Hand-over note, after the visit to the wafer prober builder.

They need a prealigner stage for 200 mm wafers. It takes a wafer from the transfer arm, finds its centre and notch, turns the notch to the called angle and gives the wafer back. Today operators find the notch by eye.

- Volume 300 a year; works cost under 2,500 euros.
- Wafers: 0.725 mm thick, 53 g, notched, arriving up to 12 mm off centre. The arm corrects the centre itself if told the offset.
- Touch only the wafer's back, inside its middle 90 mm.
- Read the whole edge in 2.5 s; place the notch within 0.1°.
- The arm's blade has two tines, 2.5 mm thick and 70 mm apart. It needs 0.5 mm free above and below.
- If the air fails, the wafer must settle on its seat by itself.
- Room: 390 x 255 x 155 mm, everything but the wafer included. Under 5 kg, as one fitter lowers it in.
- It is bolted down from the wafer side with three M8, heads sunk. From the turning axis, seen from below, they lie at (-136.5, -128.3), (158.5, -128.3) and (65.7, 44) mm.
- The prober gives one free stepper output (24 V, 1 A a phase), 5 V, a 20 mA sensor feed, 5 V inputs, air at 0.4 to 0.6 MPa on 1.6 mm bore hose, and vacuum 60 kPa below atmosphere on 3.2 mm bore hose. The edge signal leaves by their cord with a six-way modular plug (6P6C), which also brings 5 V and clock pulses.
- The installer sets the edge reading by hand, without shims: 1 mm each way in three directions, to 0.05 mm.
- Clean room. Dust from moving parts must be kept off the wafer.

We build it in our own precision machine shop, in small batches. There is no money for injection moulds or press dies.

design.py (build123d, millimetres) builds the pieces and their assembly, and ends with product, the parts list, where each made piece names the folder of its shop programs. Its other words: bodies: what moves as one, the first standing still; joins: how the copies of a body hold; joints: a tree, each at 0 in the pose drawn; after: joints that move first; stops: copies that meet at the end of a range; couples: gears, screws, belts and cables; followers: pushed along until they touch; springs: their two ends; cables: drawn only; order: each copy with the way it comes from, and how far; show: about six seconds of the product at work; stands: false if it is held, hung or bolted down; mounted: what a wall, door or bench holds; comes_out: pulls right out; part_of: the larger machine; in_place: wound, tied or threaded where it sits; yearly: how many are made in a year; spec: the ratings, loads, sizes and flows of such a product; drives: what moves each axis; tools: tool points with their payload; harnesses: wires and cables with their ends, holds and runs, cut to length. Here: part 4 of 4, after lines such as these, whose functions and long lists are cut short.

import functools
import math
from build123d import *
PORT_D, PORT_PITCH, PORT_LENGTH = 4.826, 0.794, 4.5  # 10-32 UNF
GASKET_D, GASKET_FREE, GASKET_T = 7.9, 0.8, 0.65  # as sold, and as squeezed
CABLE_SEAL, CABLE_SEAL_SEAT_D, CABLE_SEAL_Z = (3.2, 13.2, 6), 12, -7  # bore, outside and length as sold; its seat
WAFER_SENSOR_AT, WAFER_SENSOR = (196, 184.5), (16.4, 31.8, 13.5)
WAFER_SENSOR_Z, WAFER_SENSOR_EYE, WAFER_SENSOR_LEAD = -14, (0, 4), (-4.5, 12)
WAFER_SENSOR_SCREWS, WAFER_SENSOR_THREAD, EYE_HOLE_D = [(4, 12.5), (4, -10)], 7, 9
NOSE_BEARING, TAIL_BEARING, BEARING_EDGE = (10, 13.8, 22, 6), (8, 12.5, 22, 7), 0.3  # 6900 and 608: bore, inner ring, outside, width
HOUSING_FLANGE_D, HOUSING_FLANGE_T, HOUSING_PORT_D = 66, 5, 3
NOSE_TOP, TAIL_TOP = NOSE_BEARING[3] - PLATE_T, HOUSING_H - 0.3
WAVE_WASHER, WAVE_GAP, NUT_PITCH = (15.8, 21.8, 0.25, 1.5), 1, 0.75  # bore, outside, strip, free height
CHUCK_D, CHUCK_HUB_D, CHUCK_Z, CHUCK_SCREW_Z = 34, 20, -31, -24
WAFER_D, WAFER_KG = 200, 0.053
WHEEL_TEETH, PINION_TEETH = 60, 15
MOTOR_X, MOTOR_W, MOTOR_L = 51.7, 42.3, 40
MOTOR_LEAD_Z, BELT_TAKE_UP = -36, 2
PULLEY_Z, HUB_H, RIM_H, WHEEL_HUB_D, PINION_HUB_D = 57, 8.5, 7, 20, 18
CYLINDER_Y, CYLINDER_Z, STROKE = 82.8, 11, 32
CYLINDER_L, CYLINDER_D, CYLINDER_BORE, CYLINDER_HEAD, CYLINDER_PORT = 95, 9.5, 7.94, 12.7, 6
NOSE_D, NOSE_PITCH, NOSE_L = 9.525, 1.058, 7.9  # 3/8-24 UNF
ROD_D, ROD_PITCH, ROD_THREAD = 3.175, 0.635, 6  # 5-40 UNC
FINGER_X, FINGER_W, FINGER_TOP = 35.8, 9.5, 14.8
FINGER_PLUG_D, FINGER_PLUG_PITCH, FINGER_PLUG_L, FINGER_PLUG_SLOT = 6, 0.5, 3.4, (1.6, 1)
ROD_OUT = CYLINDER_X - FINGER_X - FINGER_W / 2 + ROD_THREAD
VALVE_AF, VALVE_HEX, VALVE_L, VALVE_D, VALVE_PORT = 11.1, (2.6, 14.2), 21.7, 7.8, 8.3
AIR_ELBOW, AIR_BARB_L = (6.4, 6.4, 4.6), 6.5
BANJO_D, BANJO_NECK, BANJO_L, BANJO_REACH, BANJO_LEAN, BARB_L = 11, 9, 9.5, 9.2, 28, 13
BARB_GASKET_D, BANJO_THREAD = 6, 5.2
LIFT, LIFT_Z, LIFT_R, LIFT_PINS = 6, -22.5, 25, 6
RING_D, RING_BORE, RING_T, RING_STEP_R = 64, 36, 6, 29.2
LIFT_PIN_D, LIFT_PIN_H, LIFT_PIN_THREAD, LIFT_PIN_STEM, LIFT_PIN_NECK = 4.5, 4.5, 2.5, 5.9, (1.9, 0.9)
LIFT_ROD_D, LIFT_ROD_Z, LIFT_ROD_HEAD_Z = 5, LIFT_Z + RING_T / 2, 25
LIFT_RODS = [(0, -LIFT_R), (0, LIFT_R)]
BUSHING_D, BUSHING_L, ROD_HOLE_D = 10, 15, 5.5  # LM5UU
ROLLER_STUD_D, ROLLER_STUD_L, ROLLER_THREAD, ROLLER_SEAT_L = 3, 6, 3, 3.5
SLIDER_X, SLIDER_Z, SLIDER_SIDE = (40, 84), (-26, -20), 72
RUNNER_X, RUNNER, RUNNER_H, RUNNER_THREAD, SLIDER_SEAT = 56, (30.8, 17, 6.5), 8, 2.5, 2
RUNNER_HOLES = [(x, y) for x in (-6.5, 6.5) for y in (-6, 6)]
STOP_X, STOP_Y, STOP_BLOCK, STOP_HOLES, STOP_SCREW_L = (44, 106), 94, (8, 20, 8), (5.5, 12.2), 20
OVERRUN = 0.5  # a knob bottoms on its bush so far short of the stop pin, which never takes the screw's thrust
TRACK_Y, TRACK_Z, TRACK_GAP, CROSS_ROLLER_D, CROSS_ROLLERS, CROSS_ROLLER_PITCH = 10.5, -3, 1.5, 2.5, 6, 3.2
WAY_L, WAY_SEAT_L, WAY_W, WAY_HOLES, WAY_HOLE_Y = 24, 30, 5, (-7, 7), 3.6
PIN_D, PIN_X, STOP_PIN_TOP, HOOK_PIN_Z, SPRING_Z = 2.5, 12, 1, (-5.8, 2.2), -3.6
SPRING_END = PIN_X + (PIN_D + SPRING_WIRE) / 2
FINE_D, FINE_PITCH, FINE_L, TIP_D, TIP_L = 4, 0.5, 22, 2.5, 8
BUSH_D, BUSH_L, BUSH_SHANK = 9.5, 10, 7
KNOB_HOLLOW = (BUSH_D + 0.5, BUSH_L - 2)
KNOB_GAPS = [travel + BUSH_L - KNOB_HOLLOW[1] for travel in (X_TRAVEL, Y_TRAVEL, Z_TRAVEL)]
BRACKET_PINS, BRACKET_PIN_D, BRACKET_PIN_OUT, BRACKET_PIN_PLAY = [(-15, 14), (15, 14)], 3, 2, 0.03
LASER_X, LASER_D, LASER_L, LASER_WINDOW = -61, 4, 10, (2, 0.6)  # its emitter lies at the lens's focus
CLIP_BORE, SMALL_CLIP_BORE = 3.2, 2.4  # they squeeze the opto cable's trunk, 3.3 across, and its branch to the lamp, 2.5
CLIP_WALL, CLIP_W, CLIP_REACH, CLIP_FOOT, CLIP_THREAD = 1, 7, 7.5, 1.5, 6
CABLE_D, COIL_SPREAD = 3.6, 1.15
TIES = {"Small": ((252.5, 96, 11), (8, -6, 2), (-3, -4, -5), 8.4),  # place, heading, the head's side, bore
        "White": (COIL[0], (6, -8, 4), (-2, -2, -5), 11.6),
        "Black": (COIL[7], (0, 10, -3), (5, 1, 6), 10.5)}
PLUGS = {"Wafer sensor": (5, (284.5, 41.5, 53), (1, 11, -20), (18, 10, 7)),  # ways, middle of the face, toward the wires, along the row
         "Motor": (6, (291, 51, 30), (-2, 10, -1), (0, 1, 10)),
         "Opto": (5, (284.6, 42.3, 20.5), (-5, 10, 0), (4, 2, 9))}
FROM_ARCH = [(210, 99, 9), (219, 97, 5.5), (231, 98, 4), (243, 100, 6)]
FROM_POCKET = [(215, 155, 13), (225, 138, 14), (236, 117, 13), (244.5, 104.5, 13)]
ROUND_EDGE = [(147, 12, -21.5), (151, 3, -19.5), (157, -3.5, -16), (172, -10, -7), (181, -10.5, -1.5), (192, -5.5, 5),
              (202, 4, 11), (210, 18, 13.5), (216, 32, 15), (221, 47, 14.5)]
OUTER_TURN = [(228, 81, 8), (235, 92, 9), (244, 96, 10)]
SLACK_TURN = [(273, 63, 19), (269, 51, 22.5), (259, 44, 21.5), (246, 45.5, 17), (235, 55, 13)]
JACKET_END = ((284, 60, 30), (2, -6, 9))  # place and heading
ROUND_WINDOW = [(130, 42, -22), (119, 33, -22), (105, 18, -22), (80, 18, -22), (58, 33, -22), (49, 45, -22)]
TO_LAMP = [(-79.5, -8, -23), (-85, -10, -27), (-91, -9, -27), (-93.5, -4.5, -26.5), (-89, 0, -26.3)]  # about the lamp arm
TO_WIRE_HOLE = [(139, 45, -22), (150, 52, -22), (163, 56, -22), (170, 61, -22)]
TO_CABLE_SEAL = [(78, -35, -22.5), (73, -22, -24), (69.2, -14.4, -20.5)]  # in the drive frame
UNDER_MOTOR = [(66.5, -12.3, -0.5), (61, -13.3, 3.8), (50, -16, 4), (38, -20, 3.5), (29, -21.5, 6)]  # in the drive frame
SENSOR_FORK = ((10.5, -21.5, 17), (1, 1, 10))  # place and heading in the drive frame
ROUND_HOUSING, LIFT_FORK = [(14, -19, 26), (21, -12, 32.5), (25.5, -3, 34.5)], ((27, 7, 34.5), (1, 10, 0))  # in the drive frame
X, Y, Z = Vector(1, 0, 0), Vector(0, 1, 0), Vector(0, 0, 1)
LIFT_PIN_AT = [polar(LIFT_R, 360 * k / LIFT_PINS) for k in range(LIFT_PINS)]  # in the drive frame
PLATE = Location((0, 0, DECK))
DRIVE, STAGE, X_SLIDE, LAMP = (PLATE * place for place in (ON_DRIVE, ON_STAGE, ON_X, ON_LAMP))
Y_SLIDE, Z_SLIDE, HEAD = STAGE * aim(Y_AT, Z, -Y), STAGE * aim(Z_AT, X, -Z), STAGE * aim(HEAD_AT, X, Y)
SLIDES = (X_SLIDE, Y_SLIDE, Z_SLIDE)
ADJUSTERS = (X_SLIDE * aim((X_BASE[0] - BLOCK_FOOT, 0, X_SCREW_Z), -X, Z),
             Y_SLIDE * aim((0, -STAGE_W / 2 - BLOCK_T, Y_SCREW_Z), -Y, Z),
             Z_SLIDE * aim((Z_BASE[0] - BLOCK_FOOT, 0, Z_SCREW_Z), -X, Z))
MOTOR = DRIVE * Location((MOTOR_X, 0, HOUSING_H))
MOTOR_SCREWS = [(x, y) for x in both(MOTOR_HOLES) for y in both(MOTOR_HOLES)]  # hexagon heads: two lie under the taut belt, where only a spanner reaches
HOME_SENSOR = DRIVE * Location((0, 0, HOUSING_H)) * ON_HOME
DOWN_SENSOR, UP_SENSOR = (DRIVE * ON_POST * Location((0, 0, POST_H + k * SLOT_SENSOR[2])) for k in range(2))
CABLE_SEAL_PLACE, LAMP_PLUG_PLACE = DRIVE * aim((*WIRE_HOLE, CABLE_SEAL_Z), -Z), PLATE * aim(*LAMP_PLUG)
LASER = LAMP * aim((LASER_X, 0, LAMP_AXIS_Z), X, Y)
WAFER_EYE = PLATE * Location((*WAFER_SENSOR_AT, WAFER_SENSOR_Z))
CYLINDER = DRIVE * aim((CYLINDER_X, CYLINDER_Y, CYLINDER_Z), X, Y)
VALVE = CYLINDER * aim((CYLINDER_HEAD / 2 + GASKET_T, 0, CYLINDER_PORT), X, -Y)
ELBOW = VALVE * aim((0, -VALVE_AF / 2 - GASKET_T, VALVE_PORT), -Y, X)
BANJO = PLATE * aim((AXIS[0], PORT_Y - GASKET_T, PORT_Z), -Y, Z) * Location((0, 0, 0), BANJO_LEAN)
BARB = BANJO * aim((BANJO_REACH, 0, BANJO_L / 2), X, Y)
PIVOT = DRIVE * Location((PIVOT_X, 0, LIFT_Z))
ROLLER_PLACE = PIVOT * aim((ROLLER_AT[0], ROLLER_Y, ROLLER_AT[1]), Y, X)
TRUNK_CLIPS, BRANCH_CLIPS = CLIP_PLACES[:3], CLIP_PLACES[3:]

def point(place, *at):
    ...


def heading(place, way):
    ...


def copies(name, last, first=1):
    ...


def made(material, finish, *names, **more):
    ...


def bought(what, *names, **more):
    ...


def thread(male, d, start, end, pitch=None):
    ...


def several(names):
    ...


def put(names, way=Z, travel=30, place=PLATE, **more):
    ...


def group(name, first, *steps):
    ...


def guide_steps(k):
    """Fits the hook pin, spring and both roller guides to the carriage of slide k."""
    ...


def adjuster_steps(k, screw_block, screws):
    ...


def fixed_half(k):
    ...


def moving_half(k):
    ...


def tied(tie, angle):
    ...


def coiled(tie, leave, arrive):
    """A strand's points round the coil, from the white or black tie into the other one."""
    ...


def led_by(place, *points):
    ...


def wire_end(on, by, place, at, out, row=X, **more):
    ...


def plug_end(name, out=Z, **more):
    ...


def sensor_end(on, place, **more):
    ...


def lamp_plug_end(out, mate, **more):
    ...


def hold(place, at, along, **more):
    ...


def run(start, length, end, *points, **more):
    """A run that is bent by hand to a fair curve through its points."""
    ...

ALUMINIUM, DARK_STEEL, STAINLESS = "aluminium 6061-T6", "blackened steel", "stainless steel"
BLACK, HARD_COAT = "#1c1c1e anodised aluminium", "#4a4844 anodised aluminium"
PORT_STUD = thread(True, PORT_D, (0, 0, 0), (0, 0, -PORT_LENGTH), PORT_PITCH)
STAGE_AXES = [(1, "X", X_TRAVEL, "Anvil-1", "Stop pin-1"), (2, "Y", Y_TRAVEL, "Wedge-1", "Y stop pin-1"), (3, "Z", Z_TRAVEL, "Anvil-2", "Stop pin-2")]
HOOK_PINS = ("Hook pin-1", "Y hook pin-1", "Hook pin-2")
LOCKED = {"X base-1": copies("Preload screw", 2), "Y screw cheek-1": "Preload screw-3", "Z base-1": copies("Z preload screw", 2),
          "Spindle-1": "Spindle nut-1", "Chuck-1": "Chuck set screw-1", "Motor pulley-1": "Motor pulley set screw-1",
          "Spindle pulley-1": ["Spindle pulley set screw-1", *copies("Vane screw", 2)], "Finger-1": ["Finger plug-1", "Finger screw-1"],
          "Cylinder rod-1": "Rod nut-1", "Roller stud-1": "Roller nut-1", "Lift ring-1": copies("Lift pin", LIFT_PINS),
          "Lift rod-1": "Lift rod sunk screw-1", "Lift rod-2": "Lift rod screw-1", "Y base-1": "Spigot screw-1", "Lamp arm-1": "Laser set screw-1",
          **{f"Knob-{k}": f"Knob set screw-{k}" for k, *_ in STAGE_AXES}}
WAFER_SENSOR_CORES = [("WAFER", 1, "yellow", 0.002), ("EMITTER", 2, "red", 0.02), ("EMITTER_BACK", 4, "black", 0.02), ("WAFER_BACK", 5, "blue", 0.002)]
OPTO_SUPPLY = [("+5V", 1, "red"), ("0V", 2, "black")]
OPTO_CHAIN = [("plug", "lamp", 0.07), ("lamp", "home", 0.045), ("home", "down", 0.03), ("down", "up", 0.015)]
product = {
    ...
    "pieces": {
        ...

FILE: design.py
        **made(ALUMINIUM, HARD_COAT, "Lift ring",
               threads=[thread(False, LIFT_PIN_THREAD, (*at, -RING_T / 2), (*at, RING_T / 2)) for at in LIFT_PIN_AT]),
        **made(ALUMINIUM, BLACK, "Cylinder bracket", "Pivot block", "X base", "X carriage", "Y base", "Y cheek", "Y screw cheek",
               "Y carriage", "Z base", "Z carriage", "Screw block", "Y screw block", "Head bracket", "Head body", "Lamp post", "Lamp arm"),
        **made(ALUMINIUM, BLACK, "Finger",
               threads=[thread(False, FINGER_PLUG_D, *[(x - FINGER_W / 2, 0, CYLINDER_Z - SLIDER_Z[1]) for x in (0, FINGER_PLUG_L + 1)], FINGER_PLUG_PITCH)]),
        **made("brass C360", "brass", "Finger plug", threads=[thread(True, FINGER_PLUG_D, (0, 0, FINGER_PLUG_L), (0, 0, 0), FINGER_PLUG_PITCH)]),
        **made("brass C360", "brass", "Rod nut"),
        **made(ALUMINIUM, BLACK, "Stop block", threads=[thread(False, 3, (-STOP_BLOCK[0] / 2, 0, 0), (STOP_BLOCK[0] / 2, 0, 0))]),
        **made("aluminium 5052-H32", BLACK, "Head lid", "Lamp lid", "Lift guard", "Slot cover"),
        **made("stainless steel 440C", STAINLESS, "Spindle", threads=[thread(True, TAIL_BEARING[0], (0, 0, PULLEY_Z), (0, 0, TAIL_TOP - 1), NUT_PITCH)]),
        **made("stainless steel 440C", STAINLESS, "Fine screw", threads=[thread(True, FINE_D, (0, 0, TIP_L - FINE_L), (0, 0, KNOB_HOLLOW[1]), FINE_PITCH)]),
        **made("brass C360", "brass", "Screw bush", threads=[thread(False, FINE_D, (0, 0, 0), (0, 0, BUSH_L), FINE_PITCH)]),
        **made("stainless steel 440C", STAINLESS, "Lift rod"),
        **made("stainless steel 304", STAINLESS, "Home vane", "Lift spring"),
        **made("tool steel O1", "steel", "Wedge"),
        **made("spring steel", "steel", "Slide spring"),
        **made("PEEK ESD", "black plastic", "Lift pin", threads=[thread(True, LIFT_PIN_THREAD, (0, 0, -LIFT_PIN_NECK[1]), (0, 0, -LIFT_PIN_STEM))]),
        **made("ABS", "white plastic", "Head pad"),
        **made("FR4", "green", "Sensor board"),

        **bought("stepper motor NEMA 17, 42 x 40, 0.9 degree, 24 V 1 A 8 W, 0.3 N m", "Motor case", finish=DARK_STEEL, material="steel", grams=270,
                 threads=[thread(False, 3, (*at, 0), (*at, -4.5)) for at in MOTOR_SCREWS]),
        **bought("stepper motor NEMA 17, 42 x 40, 0.9 degree, 24 V 1 A 8 W, 0.3 N m", "Motor shaft", finish="steel", material="steel", grams=9),
        **bought("timing belt HTD 225-3M-6", "Belt", finish="black rubber", material="rubber CR", grams=3),
        **bought("air cylinder, 5/16 in bore, 1.5 in stroke, spring extended", "Cylinder body", finish=STAINLESS, material="stainless steel 304", grams=20,
                 threads=[thread(True, NOSE_D, (0, 0, 0), (0, 0, -NOSE_L), NOSE_PITCH),
                          thread(False, PORT_D, (CYLINDER_HEAD / 2, 0, CYLINDER_PORT), (CYLINDER_HEAD / 2 - 4, 0, CYLINDER_PORT), PORT_PITCH)]),
        **bought("air cylinder, 5/16 in bore, 1.5 in stroke, spring extended", "Cylinder rod", finish="chrome", material="stainless steel 303", grams=5,
                 threads=[thread(True, ROD_D, (0, 0, -ROD_OUT), (0, 0, ROD_THREAD + 1 - ROD_OUT), ROD_PITCH)]),

        **bought("flow control needle valve 10-32", "Flow valve", finish="brass", material="brass", grams=15,
                 threads=[PORT_STUD, thread(False, PORT_D, (0, -VALVE_AF / 2, VALVE_PORT), (0, 4.2 - VALVE_AF / 2, VALVE_PORT), PORT_PITCH)]),
        **bought("elbow fitting 10-32 with 1/16 in barb", "Air elbow", finish="brass", material="brass", grams=3, threads=[PORT_STUD]),
        **bought("banjo fitting body 10-32", "Vacuum banjo", finish="brass", material="brass", grams=6,
                 threads=[thread(False, PORT_D, (BANJO_REACH - GASKET_T, 0, BANJO_L / 2), (BANJO_REACH - BANJO_THREAD, 0, BANJO_L / 2), PORT_PITCH)]),
        **bought("hollow banjo screw 10-32", "Banjo stud", finish=STAINLESS, material="stainless steel 303", grams=3,
                 threads=[thread(True, PORT_D, (0, 0, -BANJO_L), (0, 0, -BANJO_L - 2 * GASKET_T - 5), PORT_PITCH)]),
        **bought("hose barb 10-32 to 1/8 in", "Vacuum barb", finish="brass", material="brass", grams=2, threads=[PORT_STUD]),
        **bought("flat gasket for 10-32 ports", "Port gasket", finish="black rubber", material="rubber NBR", grams=0.05),
        **bought("narrow flat gasket for 10-32 ports", "Barb gasket", finish="black rubber", material="rubber NBR", grams=0.01),
        **bought("miniature ball rail guide MGN7H, 70 long", "Rail", finish=STAINLESS, material="stainless steel 440C", grams=15),
        **bought("miniature ball rail guide MGN7H, 70 long", "Rail runner", finish=STAINLESS, material="stainless steel 440C", grams=15,
                 threads=[thread(False, 2, (*at, RUNNER_H), (*at, RUNNER_H - RUNNER_THREAD)) for at in RUNNER_HOLES]),
        **bought("linear ball bearing LM5UU", "Ball bushing", finish="steel", material="bearing steel 100Cr6", grams=4),
        **bought("crossed roller way set 2.5 x 24", "Outer way", finish="steel", material="bearing steel 100Cr6", grams=4,
                 threads=[thread(False, 2, (x, WAY_HOLE_Y, -WAY_W / 2), (x, WAY_HOLE_Y, WAY_W / 2)) for x in WAY_HOLES]),
        **bought("crossed roller way set 2.5 x 24", "Inner way", finish="steel", material="bearing steel 100Cr6", grams=4),
        **bought("crossed roller way set 2.5 x 24", "Roller cage", finish="brass", material="brass", grams=1),
        **bought("slot photosensor with amplifier, 5 V 15 mA, on when lit, JST ZH socket", "Home sensor", "Lift sensor", finish="black plastic", material="PC", grams=2),
        **bought("reflective infrared sensor 20 mA with cable", "Wafer sensor", finish="black plastic", material="ABS", grams=8,
                 threads=[thread(False, 2.5, (*at, 0), (*at, WAFER_SENSOR_THREAD)) for at in WAFER_SENSOR_SCREWS]),
        **bought("CMOS line sensor S11639-01, 2048 elements on 28.7 mm, with shutter, 10 MHz, DIP-24, 5 V", "Line sensor", finish="dark grey plastic", material="ceramic", grams=3),
        **bought("modular jack 6P6C", "Modular jack", finish="black plastic", material="PBT-GF30", grams=2),
        **bought("band-pass filter glass 630 to 670 nm, 33 x 6 x 1", "Filter glass", finish="#701818 plastic", material="glass", grams=0.5),
        **bought("right-angle prism 5 x 5 x 32", "Prism", finish="clear", material="glass", grams=1),
        **bought("cylinder lens f 50, 32 x 5", "Lens", finish="clear", material="glass", grams=2),
        **bought("laser diode module 4 x 10, 650 nm, 0.4 mW, class 1, fan 30 x 9 degrees, regulated, 5 V 25 mA, with leads", "Laser",
                 finish="brass", material="brass", grams=0.7),
        **bought("dry-running polymer plain bearing 3 x 4.5 x 6", "Pivot bush", finish="dark grey plastic", material="acetal (POM)", grams=0.08),
        **bought("dry-running polymer plain bearing 2 x 3.5 x 3", "Fork roller", finish="dark grey plastic", material="acetal (POM)", grams=0.03),
        **bought("slit cable sealing insert for a 12 mm hole, bore 3.2", "Cable seal", finish="black rubber", material="rubber FKM", grams=1.3),
        **bought("two-part epoxy resin", "Nose lock", finish="#2f3d38 plastic", material="cast epoxy", grams=0.7),
        **bought("nylon cable clip 3.2", "Cable clip", finish="white plastic", material="PA6", grams=0.3),
        **bought("nylon cable clip 2.5", "Small cable clip", finish="white plastic", material="PA6", grams=0.2),
        **bought("cable tie 2.5 x 100", "Small tie", finish="white plastic", material="PA6", grams=0.15),
        **bought("cable tie 4.8 x 120", "White tie", finish="white plastic", material="PA6", grams=0.5),
        **bought("cable tie 4.8 x 120, black", "Black tie", finish="black plastic", material="PA6", grams=0.5),
        **{f"{name} plug": {"bought": f"wire-to-board plug, 2.54 pitch, {ways} ways", "finish": "#8c2f24 plastic", "material": "PA6", "grams": 0.25 * ways}
           for name, (ways, *_) in PLUGS.items()},

        **bought("BEARING 6900", "Nose bearing outer ring", "Nose bearing inner ring"),
        **bought("BEARING 608", "Tail bearing outer ring", "Tail bearing inner ring"),
        **bought("miniature needle cam follower 6 x 4, M3 stud", "Roller stud", finish="steel", material="bearing steel 100Cr6", grams=0.7,
                 threads=[thread(True, ROLLER_STUD_D, (0, 0, ROLLER_THREAD - ROLLER_STUD_L), (0, 0, -ROLLER_STUD_L))]),
        **bought("miniature needle cam follower 6 x 4, M3 stud", "Roller", finish="steel", material="bearing steel 100Cr6", grams=0.6),
        **bought("wave spring washer 15.8 x 21.8 x 0.25 for a 608 bearing", "Wave washer", finish=DARK_STEEL, material="spring steel", grams=0.35, flexible=True),
        **bought("ORING 10x1.5", "Rotary seal", material="rubber FKM"),
        **bought("ORING 25.5x1.5", "Spigot seal", material="rubber FKM"),
        **bought("ORING 32x1.5", "Flange seal", material="rubber FKM"),
        **bought("ORING 4.5x1.5", "Chuck seal", material="rubber FKM"),
        **bought("ISO4035 M8x0.75", "Spindle nut"),
        **bought("ISO4032 M3", "Stop nut", "Roller nut"),
        **bought("ISO7089 M3", "Motor washer"),
        **bought("ISO7089 M4", "Guard washer", finish=STAINLESS),
        **bought("STANDOFF M4x10", "Guard standoff"),
        **bought("hardened dowel pin ISO 8734, 2.5 x 10", "Stop pin", finish="steel", material="bearing steel 100Cr6", grams=0.4),
        **bought("hardened dowel pin ISO 8734, 2.5 x 16", "Y stop pin", finish="steel", material="bearing steel 100Cr6", grams=0.6),
        **bought("hardened cylindrical roller 3 x 3", "Anvil", finish="steel", material="bearing steel 100Cr6", grams=0.16),
        **bought("ISO2338 2.5x8", "Hook pin"),
        **bought("ISO2338 2.5x10", "Y hook pin"),
        **bought("ISO2338 2x6", "Board pin"),
        **bought("ISO2338 2x8", "Fork pin", "Cylinder bracket pin"),
        **bought("ISO2338 3x8", "Bracket pin"),
        **bought("ISO2338 3x12", "Pivot pin"),
        **bought("ISO4017 M3x10", "Motor screw"),
        **bought("ISO4762 M1.6x6", "Inner way screw"),
        **bought("ISO4762 M2x4", "Lamp lid screw"),
        **bought("ISO4762 M2x5", "Vane screw"),
        **bought("ISO4762 M2x6", "Rail screw", "Slider screw", "Outer way screw", "Slot cover screw", "Board screw"),
        **bought("ISO4762 M2x12", "Y way screw"),
        **bought("ISO4762 M2.5x6", "Y block screw", finish=DARK_STEEL),
        **bought("ISO4762 M2.5x8", "Wafer sensor screw", finish=DARK_STEEL),
        **bought("ISO4762 M2.5x10", "Cheek screw", finish=DARK_STEEL),
        **bought("ISO4762 M2.5x12", "Block screw", finish=DARK_STEEL),
        **bought("ISO4762 M3x8", "Cover screw", finish=DARK_STEEL),
        **bought("ISO4762 M3x10", "Home sensor screw", "Stop block screw", "Pivot block screw"),
        **bought("ISO4762 M3x12", "Motor plate screw", "Z base screw", finish=DARK_STEEL),
        **bought("ISO4762 M3x14", "Spigot screw", finish=DARK_STEEL),
        **bought("ISO4762 M3x20", "Stage screw"),
        **bought("ISO4762 M3x35", "Lamp arm screw"),
        **bought("ISO4762 M3x40", "Lift sensor screw"),
        **bought("ISO4762 M4x12", "Housing screw"),
        **bought("ISO4762 M4x20", "Cylinder bracket screw", finish=STAINLESS),
        **bought("ISO4762 M4x25", "Guard screw", finish=DARK_STEEL),
        **bought("ISO7045 M1.6x2", "Track end screw", finish="brass", material="brass"),
        **bought("ISO7380 M2.5x5", "Z preload screw", "Head screw", finish=STAINLESS),
        **bought("ISO7380 M3x6", "Clip screw"),
        **bought("ISO7380 M3x8", "Lift rod screw"),
        **bought("ISO7380 M4x8", "Head bracket screw", finish=DARK_STEEL),
        **bought("ISO7380 M4x8", "Lid screw", finish=STAINLESS),
        **bought("ISO10642 M2x6", "Wedge screw", finish=DARK_STEEL),
        **bought("ISO10642 M2x6", "Lid sunk screw"),
        **bought("ISO10642 M3x10", "Lift rod sunk screw"),
        **bought("ISO10642 M4x12", "Finger screw"),
        **bought("ISO4026 M2.5x5", "Laser set screw"),
        **bought("ISO4026 M3x3", "Preload screw", finish=DARK_STEEL),
        **bought("ISO4026 M3x5", "Knob set screw", finish=DARK_STEEL),
        **bought("ISO4026 M3x6", "Chuck set screw", "Motor pulley set screw"),
        **bought("ISO4026 M3x20", "Stop screw"),
        **bought("ISO4026 M4x6", "Spindle pulley set screw"),
    },
    "bodies": {
        "frame": ["Base plate-1"],
        "spindle": ["Spindle-1", "Nose bearing inner ring-1", "Tail bearing inner ring-1", "Spindle nut-1", "Chuck-1", "Chuck seal-1", "Chuck set screw-1",
                    "Spindle pulley-1", "Spindle pulley set screw-1", "Home vane-1", *copies("Vane screw", 2)],
        "rotor": ["Motor shaft-1", "Motor pulley-1", "Pulley flange-1", "Motor pulley set screw-1"],
        "slider": ["Ramp slider-1", "Cylinder rod-1", "Rod nut-1", "Finger-1", "Finger plug-1", "Finger screw-1", "Rail runner-1", *copies("Slider screw", 4)],
        "lever": ["Lift lever-1", *copies("Pivot pin", 2), *copies("Fork pin", 2), *copies("Fork roller", 2), "Roller stud-1", "Roller nut-1"],
        "roller": ["Roller-1"],
        "lift ring": ["Lift ring-1", *copies("Lift pin", LIFT_PINS), *copies("Lift rod", 2), "Lift rod sunk screw-1", "Lift rod screw-1"],
        "X carriage": ["X carriage-1", *moving_half(1), "Anvil-1", "Y base-1", "Spigot screw-1", "Y cheek-1", "Y screw cheek-1", *copies("Cheek screw", 4),
                       *fixed_half(2), *copies("Y way screw", 4), "Preload screw-3", "Y stop pin-1", "Y screw block-1", *copies("Y block screw", 2), "Slide spring-2",
                       *copies("Track end screw", 2)],
        "Y carriage": ["Y carriage-1", *moving_half(2), "Wedge-1", *copies("Wedge screw", 2), "Z base-1", *copies("Z base screw", 2), *fixed_half(3),
                       *copies("Outer way screw", 8, 5), *copies("Z preload screw", 2), "Stop pin-2", "Screw block-2", *copies("Block screw", 4, 3), "Slide spring-3"],
        "Z carriage": ["Z carriage-1", *moving_half(3), "Anvil-2", "Head bracket-1", "Head bracket screw-1", *copies("Bracket pin", 2), "Head body-1",
                       *copies("Head screw", 2), "Filter glass-1", "Prism-1", "Sensor board-1", "Line sensor-1", "Modular jack-1", *copies("Board pin", 2),
                       *copies("Board screw", 3), "Head lid-1", "Lid screw-1", *copies("Lid sunk screw", 2), "Head pad-1"],
        **{f"{name} knob": [f"Fine screw-{k}", f"Knob-{k}", f"Knob set screw-{k}"] for k, name, *_ in STAGE_AXES},
    },
    "joins": [
        *[[name, "Base plate-1", "press"] for name in (*copies("Ball bushing", 2), *copies("Cylinder bracket pin", 2), "Cable seal-1")],
        ["Nose bearing outer ring-1", "Spindle housing-1", "press"], ["Nose bearing inner ring-1", "Spindle-1", "press"],
        ["Pulley flange-1", "Motor pulley-1", "press"],
        *[[name, "Pivot block-1", "press"] for name in copies("Pivot bush", 2)],
        *[[name, "Lift lever-1", "press"] for name in (*copies("Pivot pin", 2), *copies("Fork pin", 2))],
        *[[name, "Head body-1", "press"] for name in copies("Board pin", 2)],
        *[[name, "Lift guard-1", "press"] for name in copies("Guard standoff", 2)],
        ["Nose lock-1", "Cylinder bracket-1", "glue"], ["Nose lock-1", "Cylinder body-1", "glue"],
        *[[name, mate, "glue"] for mate, names in LOCKED.items() for name in several(names)],  # removable thread locker
        *[[pin, f"{name} base-1", "press"] for _, name, _, _, pin in STAGE_AXES],
        *[[HOOK_PINS[k - 1], f"{name} carriage-1", "press"] for k, name, *_ in STAGE_AXES],
        ["Anvil-1", "X carriage-1", "press"], ["Anvil-2", "Z carriage-1", "press"],
        ["Screw bush-1", "Screw block-1", "glue"], ["Screw bush-2", "Y screw block-1", "glue"], ["Screw bush-3", "Screw block-2", "glue"],  # retaining compound
        ["Filter glass-1", "Head body-1", "glue"], ["Prism-1", "Head body-1", "glue"],
        ["Head pad-1", "Head lid-1", "glue"],  # adhesive film: the pad peels off the two sunk screws of the lid
        ["Line sensor-1", "Sensor board-1", "solder"], ["Modular jack-1", "Sensor board-1", "solder"],
        *[[name, "Lamp arm-1", "glue"] for name in ("Lens-1", "Prism-2")],
    ],
    "joints": [
        {"name": "theta", "type": "hinge", "on": "frame", "moves": "spindle", "at": point(DRIVE), "axis": [0, 0, 1]},
        {"name": "motor", "type": "hinge", "on": "frame", "moves": "rotor", "at": point(MOTOR), "axis": [0, 0, 1]},
        {"name": "stroke", "type": "slide", "on": "frame", "moves": "slider", "at": point(CYLINDER), "axis": heading(DRIVE, X), "range": [0, STROKE]},
        {"name": "lever", "type": "hinge", "on": "frame", "moves": "lever", "at": point(PIVOT), "axis": heading(DRIVE, -Y), "range": [0, 7.7]},
        {"name": "roller", "type": "hinge", "on": "lever", "moves": "roller", "at": point(ROLLER_PLACE), "axis": heading(DRIVE, Y)},
        {"name": "lift", "type": "slide", "on": "frame", "moves": "lift ring", "at": point(DRIVE, *LIFT_RODS[0], -BUSHING_L / 2), "axis": [0, 0, -1], "range": [0, LIFT]},
        *[joint for (k, name, travel, *_), base in zip(STAGE_AXES, ("frame", "X carriage", "Y carriage")) for joint in (
            {"name": f"{name} knob", "type": "screw", "on": base, "moves": f"{name} knob", "at": point(ADJUSTERS[k - 1]), "axis": heading(ADJUSTERS[k - 1], -Z),
             "pitch": FINE_PITCH, "range": [360 * way / FINE_PITCH for way in (KNOB_GAPS[k - 1] + TIP_L - FINE_L - BUSH_L - FINE_PITCH, travel)],
             "comes_out": True},  # with the slide on its stop, the screw backs right out of its bush
            {"name": f"{name} slide", "type": "slide", "on": base, "moves": f"{name} carriage", "at": point(SLIDES[k - 1], 0, 0, TRACK_Z),
             "axis": heading(SLIDES[k - 1], X), "range": [-travel, travel + OVERRUN]})],
    ],
    "stops": [
        {"joint": "stroke", "at": 0, "between": ["Ramp slider-1", "Stop screw-1"]},
        {"joint": "stroke", "at": STROKE, "between": ["Ramp slider-1", "Stop screw-2"]},
        *[{"joint": f"{name} slide", "at": end, "between": [f"{name} carriage-1", pin]} for _, name, travel, _, pin in STAGE_AXES for end in (-travel, travel + OVERRUN)],
        *[{"joint": f"{name} knob", "at": 360 * travel / FINE_PITCH, "between": [f"Knob-{k}", f"Screw bush-{k}"]} for k, name, travel, *_ in STAGE_AXES],
    ],
    "couples": [
        {"follows": "motor", "drive": "theta", "ratio": WHEEL_TEETH / PINION_TEETH, "between": ["Motor pulley-1", "Spindle pulley-1"], "belt": "Belt-1"},
        {"follows": "roller", "drive": "stroke", "between": ["Roller-1", "Ramp slider-1"], "friction": True},
    ],
    "followers": [
        {"joint": "lever", "between": ["Roller-1", "Ramp slider-1"], "toward": -1},
        {"joint": "lift", "between": ["Lift ring-1", "Fork roller-1"], "toward": -1},  # both rollers bear on the ring and turn on their pins
        *[{"joint": f"{name} slide", "between": [anvil, f"Fine screw-{k}"], "toward": -1} for k, name, _, anvil, _ in STAGE_AXES],
    ],
    "springs": [
        *[{"copy": f"Lift spring-{k}", "from": ["frame", point(DRIVE, *at, HOUSING_FLANGE_T)], "to": ["lift ring", point(DRIVE, *at, LIFT_ROD_HEAD_Z)]}
          for k, at in enumerate(LIFT_RODS, 1)],
        *[{"copy": f"Slide spring-{k}", "from": [base, point(SLIDES[k - 1], -SPRING_END, 0, SPRING_Z)],
           "to": [f"{name} carriage", point(SLIDES[k - 1], SPRING_END, 0, SPRING_Z)]}
          for (k, name, *_), base in zip(STAGE_AXES, ("frame", "X carriage", "Y carriage"))],
    ],
    "drives": [
        {"joint": "theta", "by": ["Motor case-1", "Motor shaft-1"], "rated": 0.8, "peak": 1.1, "speed": 360, "brake": False},
        {"joint": "stroke", "by": ["Cylinder body-1", "Cylinder rod-1"], "rated": 16, "peak": 20, "speed": 60, "brake": False},  # at 0.5 and 0.6 MPa, less its spring
    ],
    "tools": [{"on": "Chuck-1", "at": point(DRIVE, 0, 0, CHUCK_Z), "payload_kg": WAFER_KG}],
    "order": [
        {"put": ["Base plate-1"]},
        put(copies("Ball bushing", 2)), put(copies("Cylinder bracket pin", 2)), put("Wafer sensor-1"), put(copies("Wafer sensor screw", 2), -Z),

        group("shaft", "Spindle-1", put(["Nose bearing outer ring-1", "Nose bearing inner ring-1"], Z, 100)),
        group("spindle unit", "Spindle housing-1",
              put("Rotary seal-1", -Z), put("Rotary seal-2", Z, 60), put("Spigot seal-1", -Z), put("@shaft", -Z, 100), put("Wave washer-1", Z, 40),
              put(["Tail bearing outer ring-1", "Tail bearing inner ring-1"], Z, 40), put("Spindle nut-1")),
        put("Flange seal-1"), put("@spindle unit", Z, 40), put(copies("Housing screw", 3), Z, 90),
        group("chuck", "Chuck-1", put("Chuck seal-1")), put("@chuck", -Z), put("Chuck set screw-1", -X, 20, DRIVE),

        group("pivot", "Pivot block-1", put("Pivot bush-1", -Y, 15, DRIVE), put("Pivot bush-2", Y, 15, DRIVE)),
        group("rocker", "Lift lever-1", put("Fork pin-1", -Y, 15, DRIVE), put("Fork pin-2", Y, 15, DRIVE),
              put("Fork roller-1", Y, 10, DRIVE), put("Fork roller-2", -Y, 10, DRIVE),
              put("@pivot"), put("Pivot pin-1", -Y, 20, DRIVE), put("Pivot pin-2", Y, 20, DRIVE), put(["Roller stud-1", "Roller-1"], Y, 15, DRIVE),
              put("Roller nut-1", -Y, 15, DRIVE)),
        put("@rocker", -Z), put(copies("Pivot block screw", 2), -Z),
        group("ring", "Lift ring-1", put(copies("Lift pin", LIFT_PINS), -Z)), put("@ring", -Z),
        put(copies("Lift spring", 2), Z, 80), put(copies("Lift rod", 2), Z, 110), put("Lift rod sunk screw-1", -Z), put("Lift rod screw-1", -Z),
        put("Sensor post-1", Z, 80), put("Lift sensor-1", Z, 60), put("Lift sensor-2", Z, 60), put(copies("Lift sensor screw", 2), Z, 80),
        put("Cable clip-1", Z, 80), put("Clip screw-1", Z, 80),

        # The valve goes in before the bracket goes on, beside which its hexagon has no room to turn
        group("cylinder", ["Cylinder body-1", "Cylinder rod-1"],
              put("Port gasket-3", Z, 25, VALVE), put("Flow valve-1", Z, 25, VALVE), put("Port gasket-4", Z, 15, ELBOW), put("Air elbow-1", Z, 15, ELBOW),
              put("Cylinder bracket-1", -Z, 60, CYLINDER), {"put": ["Nose lock-1"], "in_place": "poured"}, put("Finger-1", -Z, 15, CYLINDER),
              put("Rod nut-1", -Z, 15, CYLINDER, aside={"Finger-1": heading(DRIVE, FINGER_W * X)}), put("Finger plug-1", -Z, 15, CYLINDER)),
        put("@cylinder", Z, 100), put(copies("Cylinder bracket screw", 2), -Z, 50),
        put(["Rail-1", "Rail runner-1"], -Z), put(copies("Rail screw", 5, 3), -Z),
        put(copies("Rail screw", 2), -Z, aside={"Rail runner-1": heading(DRIVE, STROKE * X)}),
        put("Ramp slider-1", -Z), put([*copies("Slider screw", 4), "Finger screw-1"], -Z),
        *[step for k, side in ((1, -X), (2, X)) for step in (
            group(f"stop {k}", f"Stop block-{k}", put(f"Stop screw-{k}", side, 25, DRIVE), put(f"Stop nut-{k}", side, 15, DRIVE)), put(f"@stop {k}", -Z))],
        put(copies("Stop block screw", 4), -Z),
        group("guard", "Lift guard-1", put(copies("Guard standoff", 2), -Z)), put("@guard", -Z), put(copies("Guard washer", 2)), put(copies("Guard screw", 2), Z, 50),

        group("X base", "X base-1", put("Stop pin-1")),
        group("X slide", "X carriage-1", put("Anvil-1", -X, 25, X_SLIDE), *guide_steps(1), put("@X base", -Z), put(copies("Outer way screw", 4), -Z),
              put(copies("Preload screw", 2), -Y, 15, X_SLIDE), *adjuster_steps(1, "Screw block-1", copies("Block screw", 2))),
        group("cheek", "Y screw cheek-1", put(copies("Track end screw", 2), Y, 10, Y_SLIDE)),
        group("Y base", "Y base-1", put(["Y stop pin-1", "Y cheek-1"]), put("@cheek"), put(copies("Cheek screw", 4), -Z)),
        group("Y slide", "Y carriage-1", put("Wedge-1", -Y, 30, Y_SLIDE), put(copies("Wedge screw", 2)), *guide_steps(2), put("@Y base", -Z),
              put(copies("Y way screw", 4), -Z), put("Preload screw-3", -Y, 15, Y_SLIDE), *adjuster_steps(2, "Y screw block-1", copies("Y block screw", 2))),
        group("Z base", "Z base-1", put("Stop pin-2", Z, 20, Z_SLIDE)),
        group("Z slide", "Z carriage-1", put("Anvil-2"), put(copies("Bracket pin", 2), Z, 15, Z_SLIDE), *guide_steps(3),
              put("@Z base", -Z, 20, Z_SLIDE), put(copies("Outer way screw", 8, 5), -Z, 15, Z_SLIDE),
              put(copies("Z preload screw", 2), -Y, 15, Z_SLIDE), *adjuster_steps(3, "Screw block-2", copies("Block screw", 4, 3))),
        group("board", "Sensor board-1", put(["Line sensor-1", "Modular jack-1"], -Z, 20, HEAD)),
        group("head", "Head body-1", put("Filter glass-1", -Z), put(["Prism-1", *copies("Board pin", 2)], Z, 25, HEAD), put("Head bracket-1", -Z, 20, HEAD),
              *[put(names, Z, 40, HEAD) for names in (copies("Head screw", 2), "@board", copies("Board screw", 3), "Head lid-1",
                                                      ["Lid screw-1", *copies("Lid sunk screw", 2)], "Head pad-1")]),
        group("stage", "@X slide", put("@Y slide"), put("Spigot screw-1", X, 25, Y_SLIDE), put("@Z slide", Z, 40, HEAD), put(copies("Z base screw", 2), Z, 40, HEAD)),
        put("@stage", Z, 100), put(copies("Stage screw", 4), -Z, 40), put("Slot cover-1", -Z), put(copies("Slot cover screw", 4), -Z),
        # The head goes through the window onto its two pins; one screw holds it, so it is changed with the stage in place and set
        {"put": ["@head"], "path": [heading(STAGE, move) for move in ((BRACKET_PIN_OUT + 0.5) * X, 18 * Z, 5 * X, 100 * Z)]},
        put("Head bracket screw-1", Z, 40, HEAD),

        group("lamp", "Lamp arm-1", put("Laser-1", -X, 25, LAMP), put("Laser set screw-1", -Y, 15, LAMP), put(["Lens-1", "Prism-2"], -Z),
              put("Lamp lid-1", -Z), put(copies("Lamp lid screw", 3), -Z)),
        put("Lamp post-1", -Z), put("@lamp", -Z), put(copies("Lamp arm screw", 2), -Z, 40),
        put("Small cable clip-2", -X, 20, LAMP), put("Clip screw-5", -X, 20, LAMP),
        *[put(name, Z, 40, BANJO) for name in ("Port gasket-1", "Vacuum banjo-1", "Port gasket-2", "Banjo stud-1")],
        put("Barb gasket-1", Z, 20, BARB), put("Vacuum barb-1", Z, 20, BARB),
        put([*copies("Cable clip", 3, 2), "Small cable clip-1"], -Z, 40), put(copies("Clip screw", 4, 2), -Z, 40),

        # The opto cable's small plugs go through the wire hole before the motor stands over it; the slit seal then shuts the drive off from the wafer
        put("Opto plug-1", -Y), put("Cable seal-1", -Z),
        group("motor unit", "Motor plate-1",
              put(["Motor case-1", "Motor shaft-1"], -Z), put(copies("Motor washer", 4)), put(copies("Motor screw", 4)),
              put("Home sensor-1", Z, 20, HOME_SENSOR), put(copies("Home sensor screw", 2), Z, 20, HOME_SENSOR)),
        put("@motor unit", Z, 80), put(copies("Motor plate screw", 3), Z, 40),
        group("wheel", "Spindle pulley-1", put("Home vane-1", -Z), put(copies("Vane screw", 2), -Z)), put("@wheel"), put("Spindle pulley set screw-1", -X, 35, DRIVE),
        group("pinion", "Motor pulley-1", put("Pulley flange-1")), put("@pinion"), put("Motor pulley set screw-1", X, 30, DRIVE),
        {"put": ["Belt-1"], "in_place": "wound"},  # endless: it slips over the pulleys, and the motor is drawn back in its slots and tightened
        put("Motor plug-1", X), put("Cover-1", Z, 100), put(copies("Cover screw", 4), Z, 100),
        put("Wafer sensor plug-1"), {"put": [f"{name} tie-1" for name in TIES], "in_place": "tied"},
    ],
    # Every supply comes from the prober's prealigner driver, and each line ends at a connector:
    # - 24 V, 1 A a phase from its stepper driver, by the motor cable to the theta motor;
    # - 5 V, 70 mA, by the opto cable to the laser and to the home, pins-down and pins-up sensors, side by side; their open collectors go to 5 V inputs;
    # - 20 mA and a 5 V input, by the wafer sensor cable to the wafer sensor;
    # - 5 V, 60 mA, clocks and video, by the prober's own modular cord to the jack of the edge sensor head.
    # The valves and hoses for vacuum and air, the stop button and the interlocks are the prober's.
    "harnesses": [
        {"name": "Motor cable", "after": "Motor plug-1",
         "ends": {"motor": wire_end("Motor case-1", "lead", MOTOR, (MOTOR_W / 2, 0, MOTOR_LEAD_Z), X, Y), "plug": plug_end("Motor", (-1, -0.8, 0.8))},
         "runs": [run("motor", 298, "plug", *led_by(PLATE, *FROM_ARCH), tied("Small", 330), tied("White", 30),
                      *coiled("White", 30, 18), *coiled("Black", 18, 330))],
         "cables": [{"kind": "6x0.14 cable", "d": CABLE_D, "from": "motor", "to": "plug",
                     "cores": [["A", "1", "1", "black", 1], ["A_COMMON", "2", "2", "yellow", 1], ["A_BACK", "3", "3", "green", 1],
                               ["B", "4", "4", "red", 1], ["B_COMMON", "5", "5", "white", 1], ["B_BACK", "6", "6", "blue", 1]]}]},
        {"name": "Opto cable", "after": "Opto plug-1",
         "ends": {"plug": plug_end("Opto", keyed="the wafer sensor's plug has its third way blocked"), "lamp": lamp_plug_end(-Z, "Lamp lead.plug"),
                  "home": sensor_end("Home sensor-1", HOME_SENSOR, after="Motor plate screw-3"),
                  "down": sensor_end("Lift sensor-1", DOWN_SENSOR), "up": sensor_end("Lift sensor-2", UP_SENSOR)},
         "holds": {**{f"clip {k}": hold(place, (0, 0, CLIP_BORE / 2 + CLIP_WALL), Y, by=f"Cable clip-{k}") for k, place in enumerate(TRUNK_CLIPS, 1)},
                   "small clip 1": hold(BRANCH_CLIPS[0], (0, 0, SMALL_CLIP_BORE / 2 + CLIP_WALL), Y, by="Small cable clip-1"),
                   "fork": hold(PLATE, (138, 36, -22), (-4, 10, 0)), "sensors": hold(DRIVE, *SENSOR_FORK), "lift": hold(DRIVE, *LIFT_FORK),
                   "seal": hold(CABLE_SEAL_PLACE, (0, 0, CABLE_SEAL[2] / 2), Z, by="Cable seal-1", after="Cable seal-1")},
         "runs": [run("fork", 14, "clip 3", cover="sleeve"),
                  run("clip 3", 398, "plug", *led_by(PLATE, *ROUND_EDGE), tied("Black", 306), *led_by(PLATE, *OUTER_TURN), tied("Small", 210),
                      tied("White", 150), *coiled("White", 150, 162), *coiled("Black", 162, 210), cover="sleeve"),
                  run("fork", 123, "small clip 1", *led_by(PLATE, *ROUND_WINDOW), cover="sleeve"),
                  run("small clip 1", 14, "lamp", cover="sleeve"),
                  run("fork", 54, "clip 2", *led_by(PLATE, *TO_WIRE_HOLE), cover="sleeve"),
                  run("clip 2", 45, "seal", *led_by(DRIVE, *TO_CABLE_SEAL), cover="sleeve"),
                  run("seal", 60, "clip 1", *led_by(DRIVE, *UNDER_MOTOR), cover="sleeve"), run("clip 1", 14, "sensors", cover="sleeve"),
                  run("sensors", 26, "home"), run("sensors", 42, "lift", *led_by(DRIVE, *ROUND_HOUSING)), run("lift", 18, "down"), run("lift", 18, "up")],
         "wires": [*[[net, f"{start}.{pin}", f"{end}.{pin}", f"AWG30 silicone {colour}", amps] for net, pin, colour in OPTO_SUPPLY for start, end, amps in OPTO_CHAIN],
                   ["HOME", "home.3", "plug.3", "AWG26 silicone yellow", 0.002], ["DOWN", "down.3", "plug.4", "AWG26 silicone white", 0.002],
                   ["UP", "up.3", "plug.5", "AWG26 silicone blue", 0.002]]},
        {"name": "Lamp lead", "after": "Clip screw-5",  # the leads come with the laser; they are sleeved and cut to length, and their contacts go into the housing last
         "ends": {"laser": wire_end("Laser-1", "lead", LASER, (0, 0, -LASER_L), -Z, pitch=1), "plug": lamp_plug_end(Z, "Opto cable.lamp", fitted_in_place=True)},
         "holds": {"clip": hold(BRANCH_CLIPS[1], (0, 0, SMALL_CLIP_BORE / 2 + CLIP_WALL), Y, by="Small cable clip-2")},
         "runs": [run("plug", 27, "clip", cover="sleeve"), run("clip", 52, "laser", *led_by(LAMP, *TO_LAMP), cover="sleeve")],
         "wires": [[net, f"plug.{pin}", f"laser.{pin}", f"AWG28 silicone {colour}", 0.025] for net, pin, colour in OPTO_SUPPLY]},
        {"name": "Wafer sensor cable", "after": "Wafer sensor plug-1",
         "ends": {"sensor": wire_end("Wafer sensor-1", "lead", WAFER_EYE, (*WAFER_SENSOR_LEAD, WAFER_SENSOR[2] - 5), Z),
                  "strip": hold(PLATE, *JACKET_END, by="strip"),
                  "plug": plug_end("Wafer sensor", fitted_in_place=True)},  # the cable comes with the sensor; its contacts go into the housing last
         "holds": {"marker 1": hold(PLATE, (192.8, 194.2, 3.8), (2.5, -4.3, 8.7)), "marker 2": hold(PLATE, (205.5, 171.5, 14), (5, -8.5, -0.5))},
         "runs": [["sensor", 9.8, "marker 1"], {"via": ["marker 1", 30, "marker 2"], "cover": "white shrink"},
                  run("marker 2", 447, "strip", *led_by(PLATE, *FROM_POCKET), tied("Small", 90), tied("White", 90),
                      *coiled("White", 90, 90), *coiled("Black", 90, None), *led_by(PLATE, *SLACK_TURN),
                      tied("Black", 234), *coiled("Black", 234, 270), *led_by(PLATE, (278, 69, 19))),
                  ["strip", 16.5, "plug"]],
         "cables": [{"kind": "4x0.14 cable", "d": CABLE_D, "from": "sensor", "to": "strip",
                     "cores": [[net, str(k), str(k), colour, amps] for k, (net, _, colour, amps) in enumerate(WAFER_SENSOR_CORES, 1)]}],
         "wires": [[net, f"strip.{k}", f"plug.{pin}", f"AWG26 {colour}", amps] for k, (net, pin, colour, amps) in enumerate(WAFER_SENSOR_CORES, 1)]},
    ],
    "show": [
        {"move": {"stroke": STROKE}, "seconds": 0.8}, {"move": {"stroke": 0}, "seconds": 0.8},
        {"move": {"theta": 360}, "seconds": 2, "steady": True}, {"move": {"theta": 450}, "seconds": 0.6},
        {"move": {"X knob": 1800, "Y knob": -2880, "Z knob": -2880}, "seconds": 1.5},
        {"move": {"X knob": 0, "Y knob": 0, "Z knob": 0, "stroke": STROKE}, "seconds": 1.3},
    ],
    # What it gives:
    # - theta: quarter steps through the 4 : 1 belt turn the wafer by 0.056 degree, 0.1 at its edge; a scan turn takes 2 s;
    # - grip: 60 kPa of vacuum inside the chuck's rim hold the wafer with 42 N;
    # - lift: the whole stroke, over ramp and lever, moves the pins from 1 short of the chuck's face to 5 beyond it;
    # - lift's force: springs and wafer ask 2 N of the cylinder; with the pins held down at 0.6 MPa the lever bears 160 MPa;
    # - hand-over: the lamp arm stands 5.1 clear of the lifted wafer; "down" is lit over the first 0.5 of the lift only, "up" over the last 0.5;
    # - edge: the beam lights 84.5 to 115.5 off the axis, and 3.2 to each side; the line sensor sees 86.5 to 115.1, in steps of 0.014;
    #   the edge of a wafer that lies 12.7 off centre runs from 87.3 to 112.7; X and Y bring the sensor into the middle of the beam;
    # - notch: at 4 MHz a line takes 0.54 ms, so one is read at every second step, 0.2 apart on the rim and ten on the notch;
    # - light: the laser gives 0.2 to 0.5 W/m2 at the sensor, for a shutter of 0.02 ms; a room at 500 lx adds 0.005 through the band-pass filter;
    # - slides: crossed rollers bear 600 N each, a slide 6 N m in pitch or yaw; tightening the head's screw puts 2.5 N m through them;
    # - knobs: 0.5 a turn, against springs that pull with 2.5 N or more; the Z carriage with the head weighs 1.4 N.
    "spec": {
        "size": [344, 228, 136],
        "grams": 4300,
        "wafer": WAFER_D, "rpm": 60, "volts": 24, "watts": 9, "mbar": 400, "range_c": [18, 28],
        "flows": [{"of": "vacuum", "bar": -0.6, "in": point(DRIVE, 0, 0, CHUCK_Z + 1), "out": point(BARB, 0, 0, BARB_L - 1), "bore": 2},
                  {"of": "air", "bar": 5, "in": point(ELBOW, 0, AIR_ELBOW[1] / 2 + AIR_BARB_L - 1, AIR_ELBOW[2] / 2), "out": point(CYLINDER, 3, 0, 14.5), "bore": 0.5}],
        "work": [{"drive": "stroke", "by": "fluid", "out": "lift", "travel": LIFT, "newtons": 1, "rated": 16}],
        "mates": [["Chuck-1", "wafer chuck 200", point(DRIVE, 0, 0, CHUCK_Z), [0, 0, -1]],  # a 34 mm centre chuck for that wafer, whose edge stays free
                  ["Vacuum barb-1", "barb for hose of 3.2 bore"], ["Air elbow-1", "barb for hose of 1.6 bore"], ["Modular jack-1", "modular 6P6C"]],
    },
}
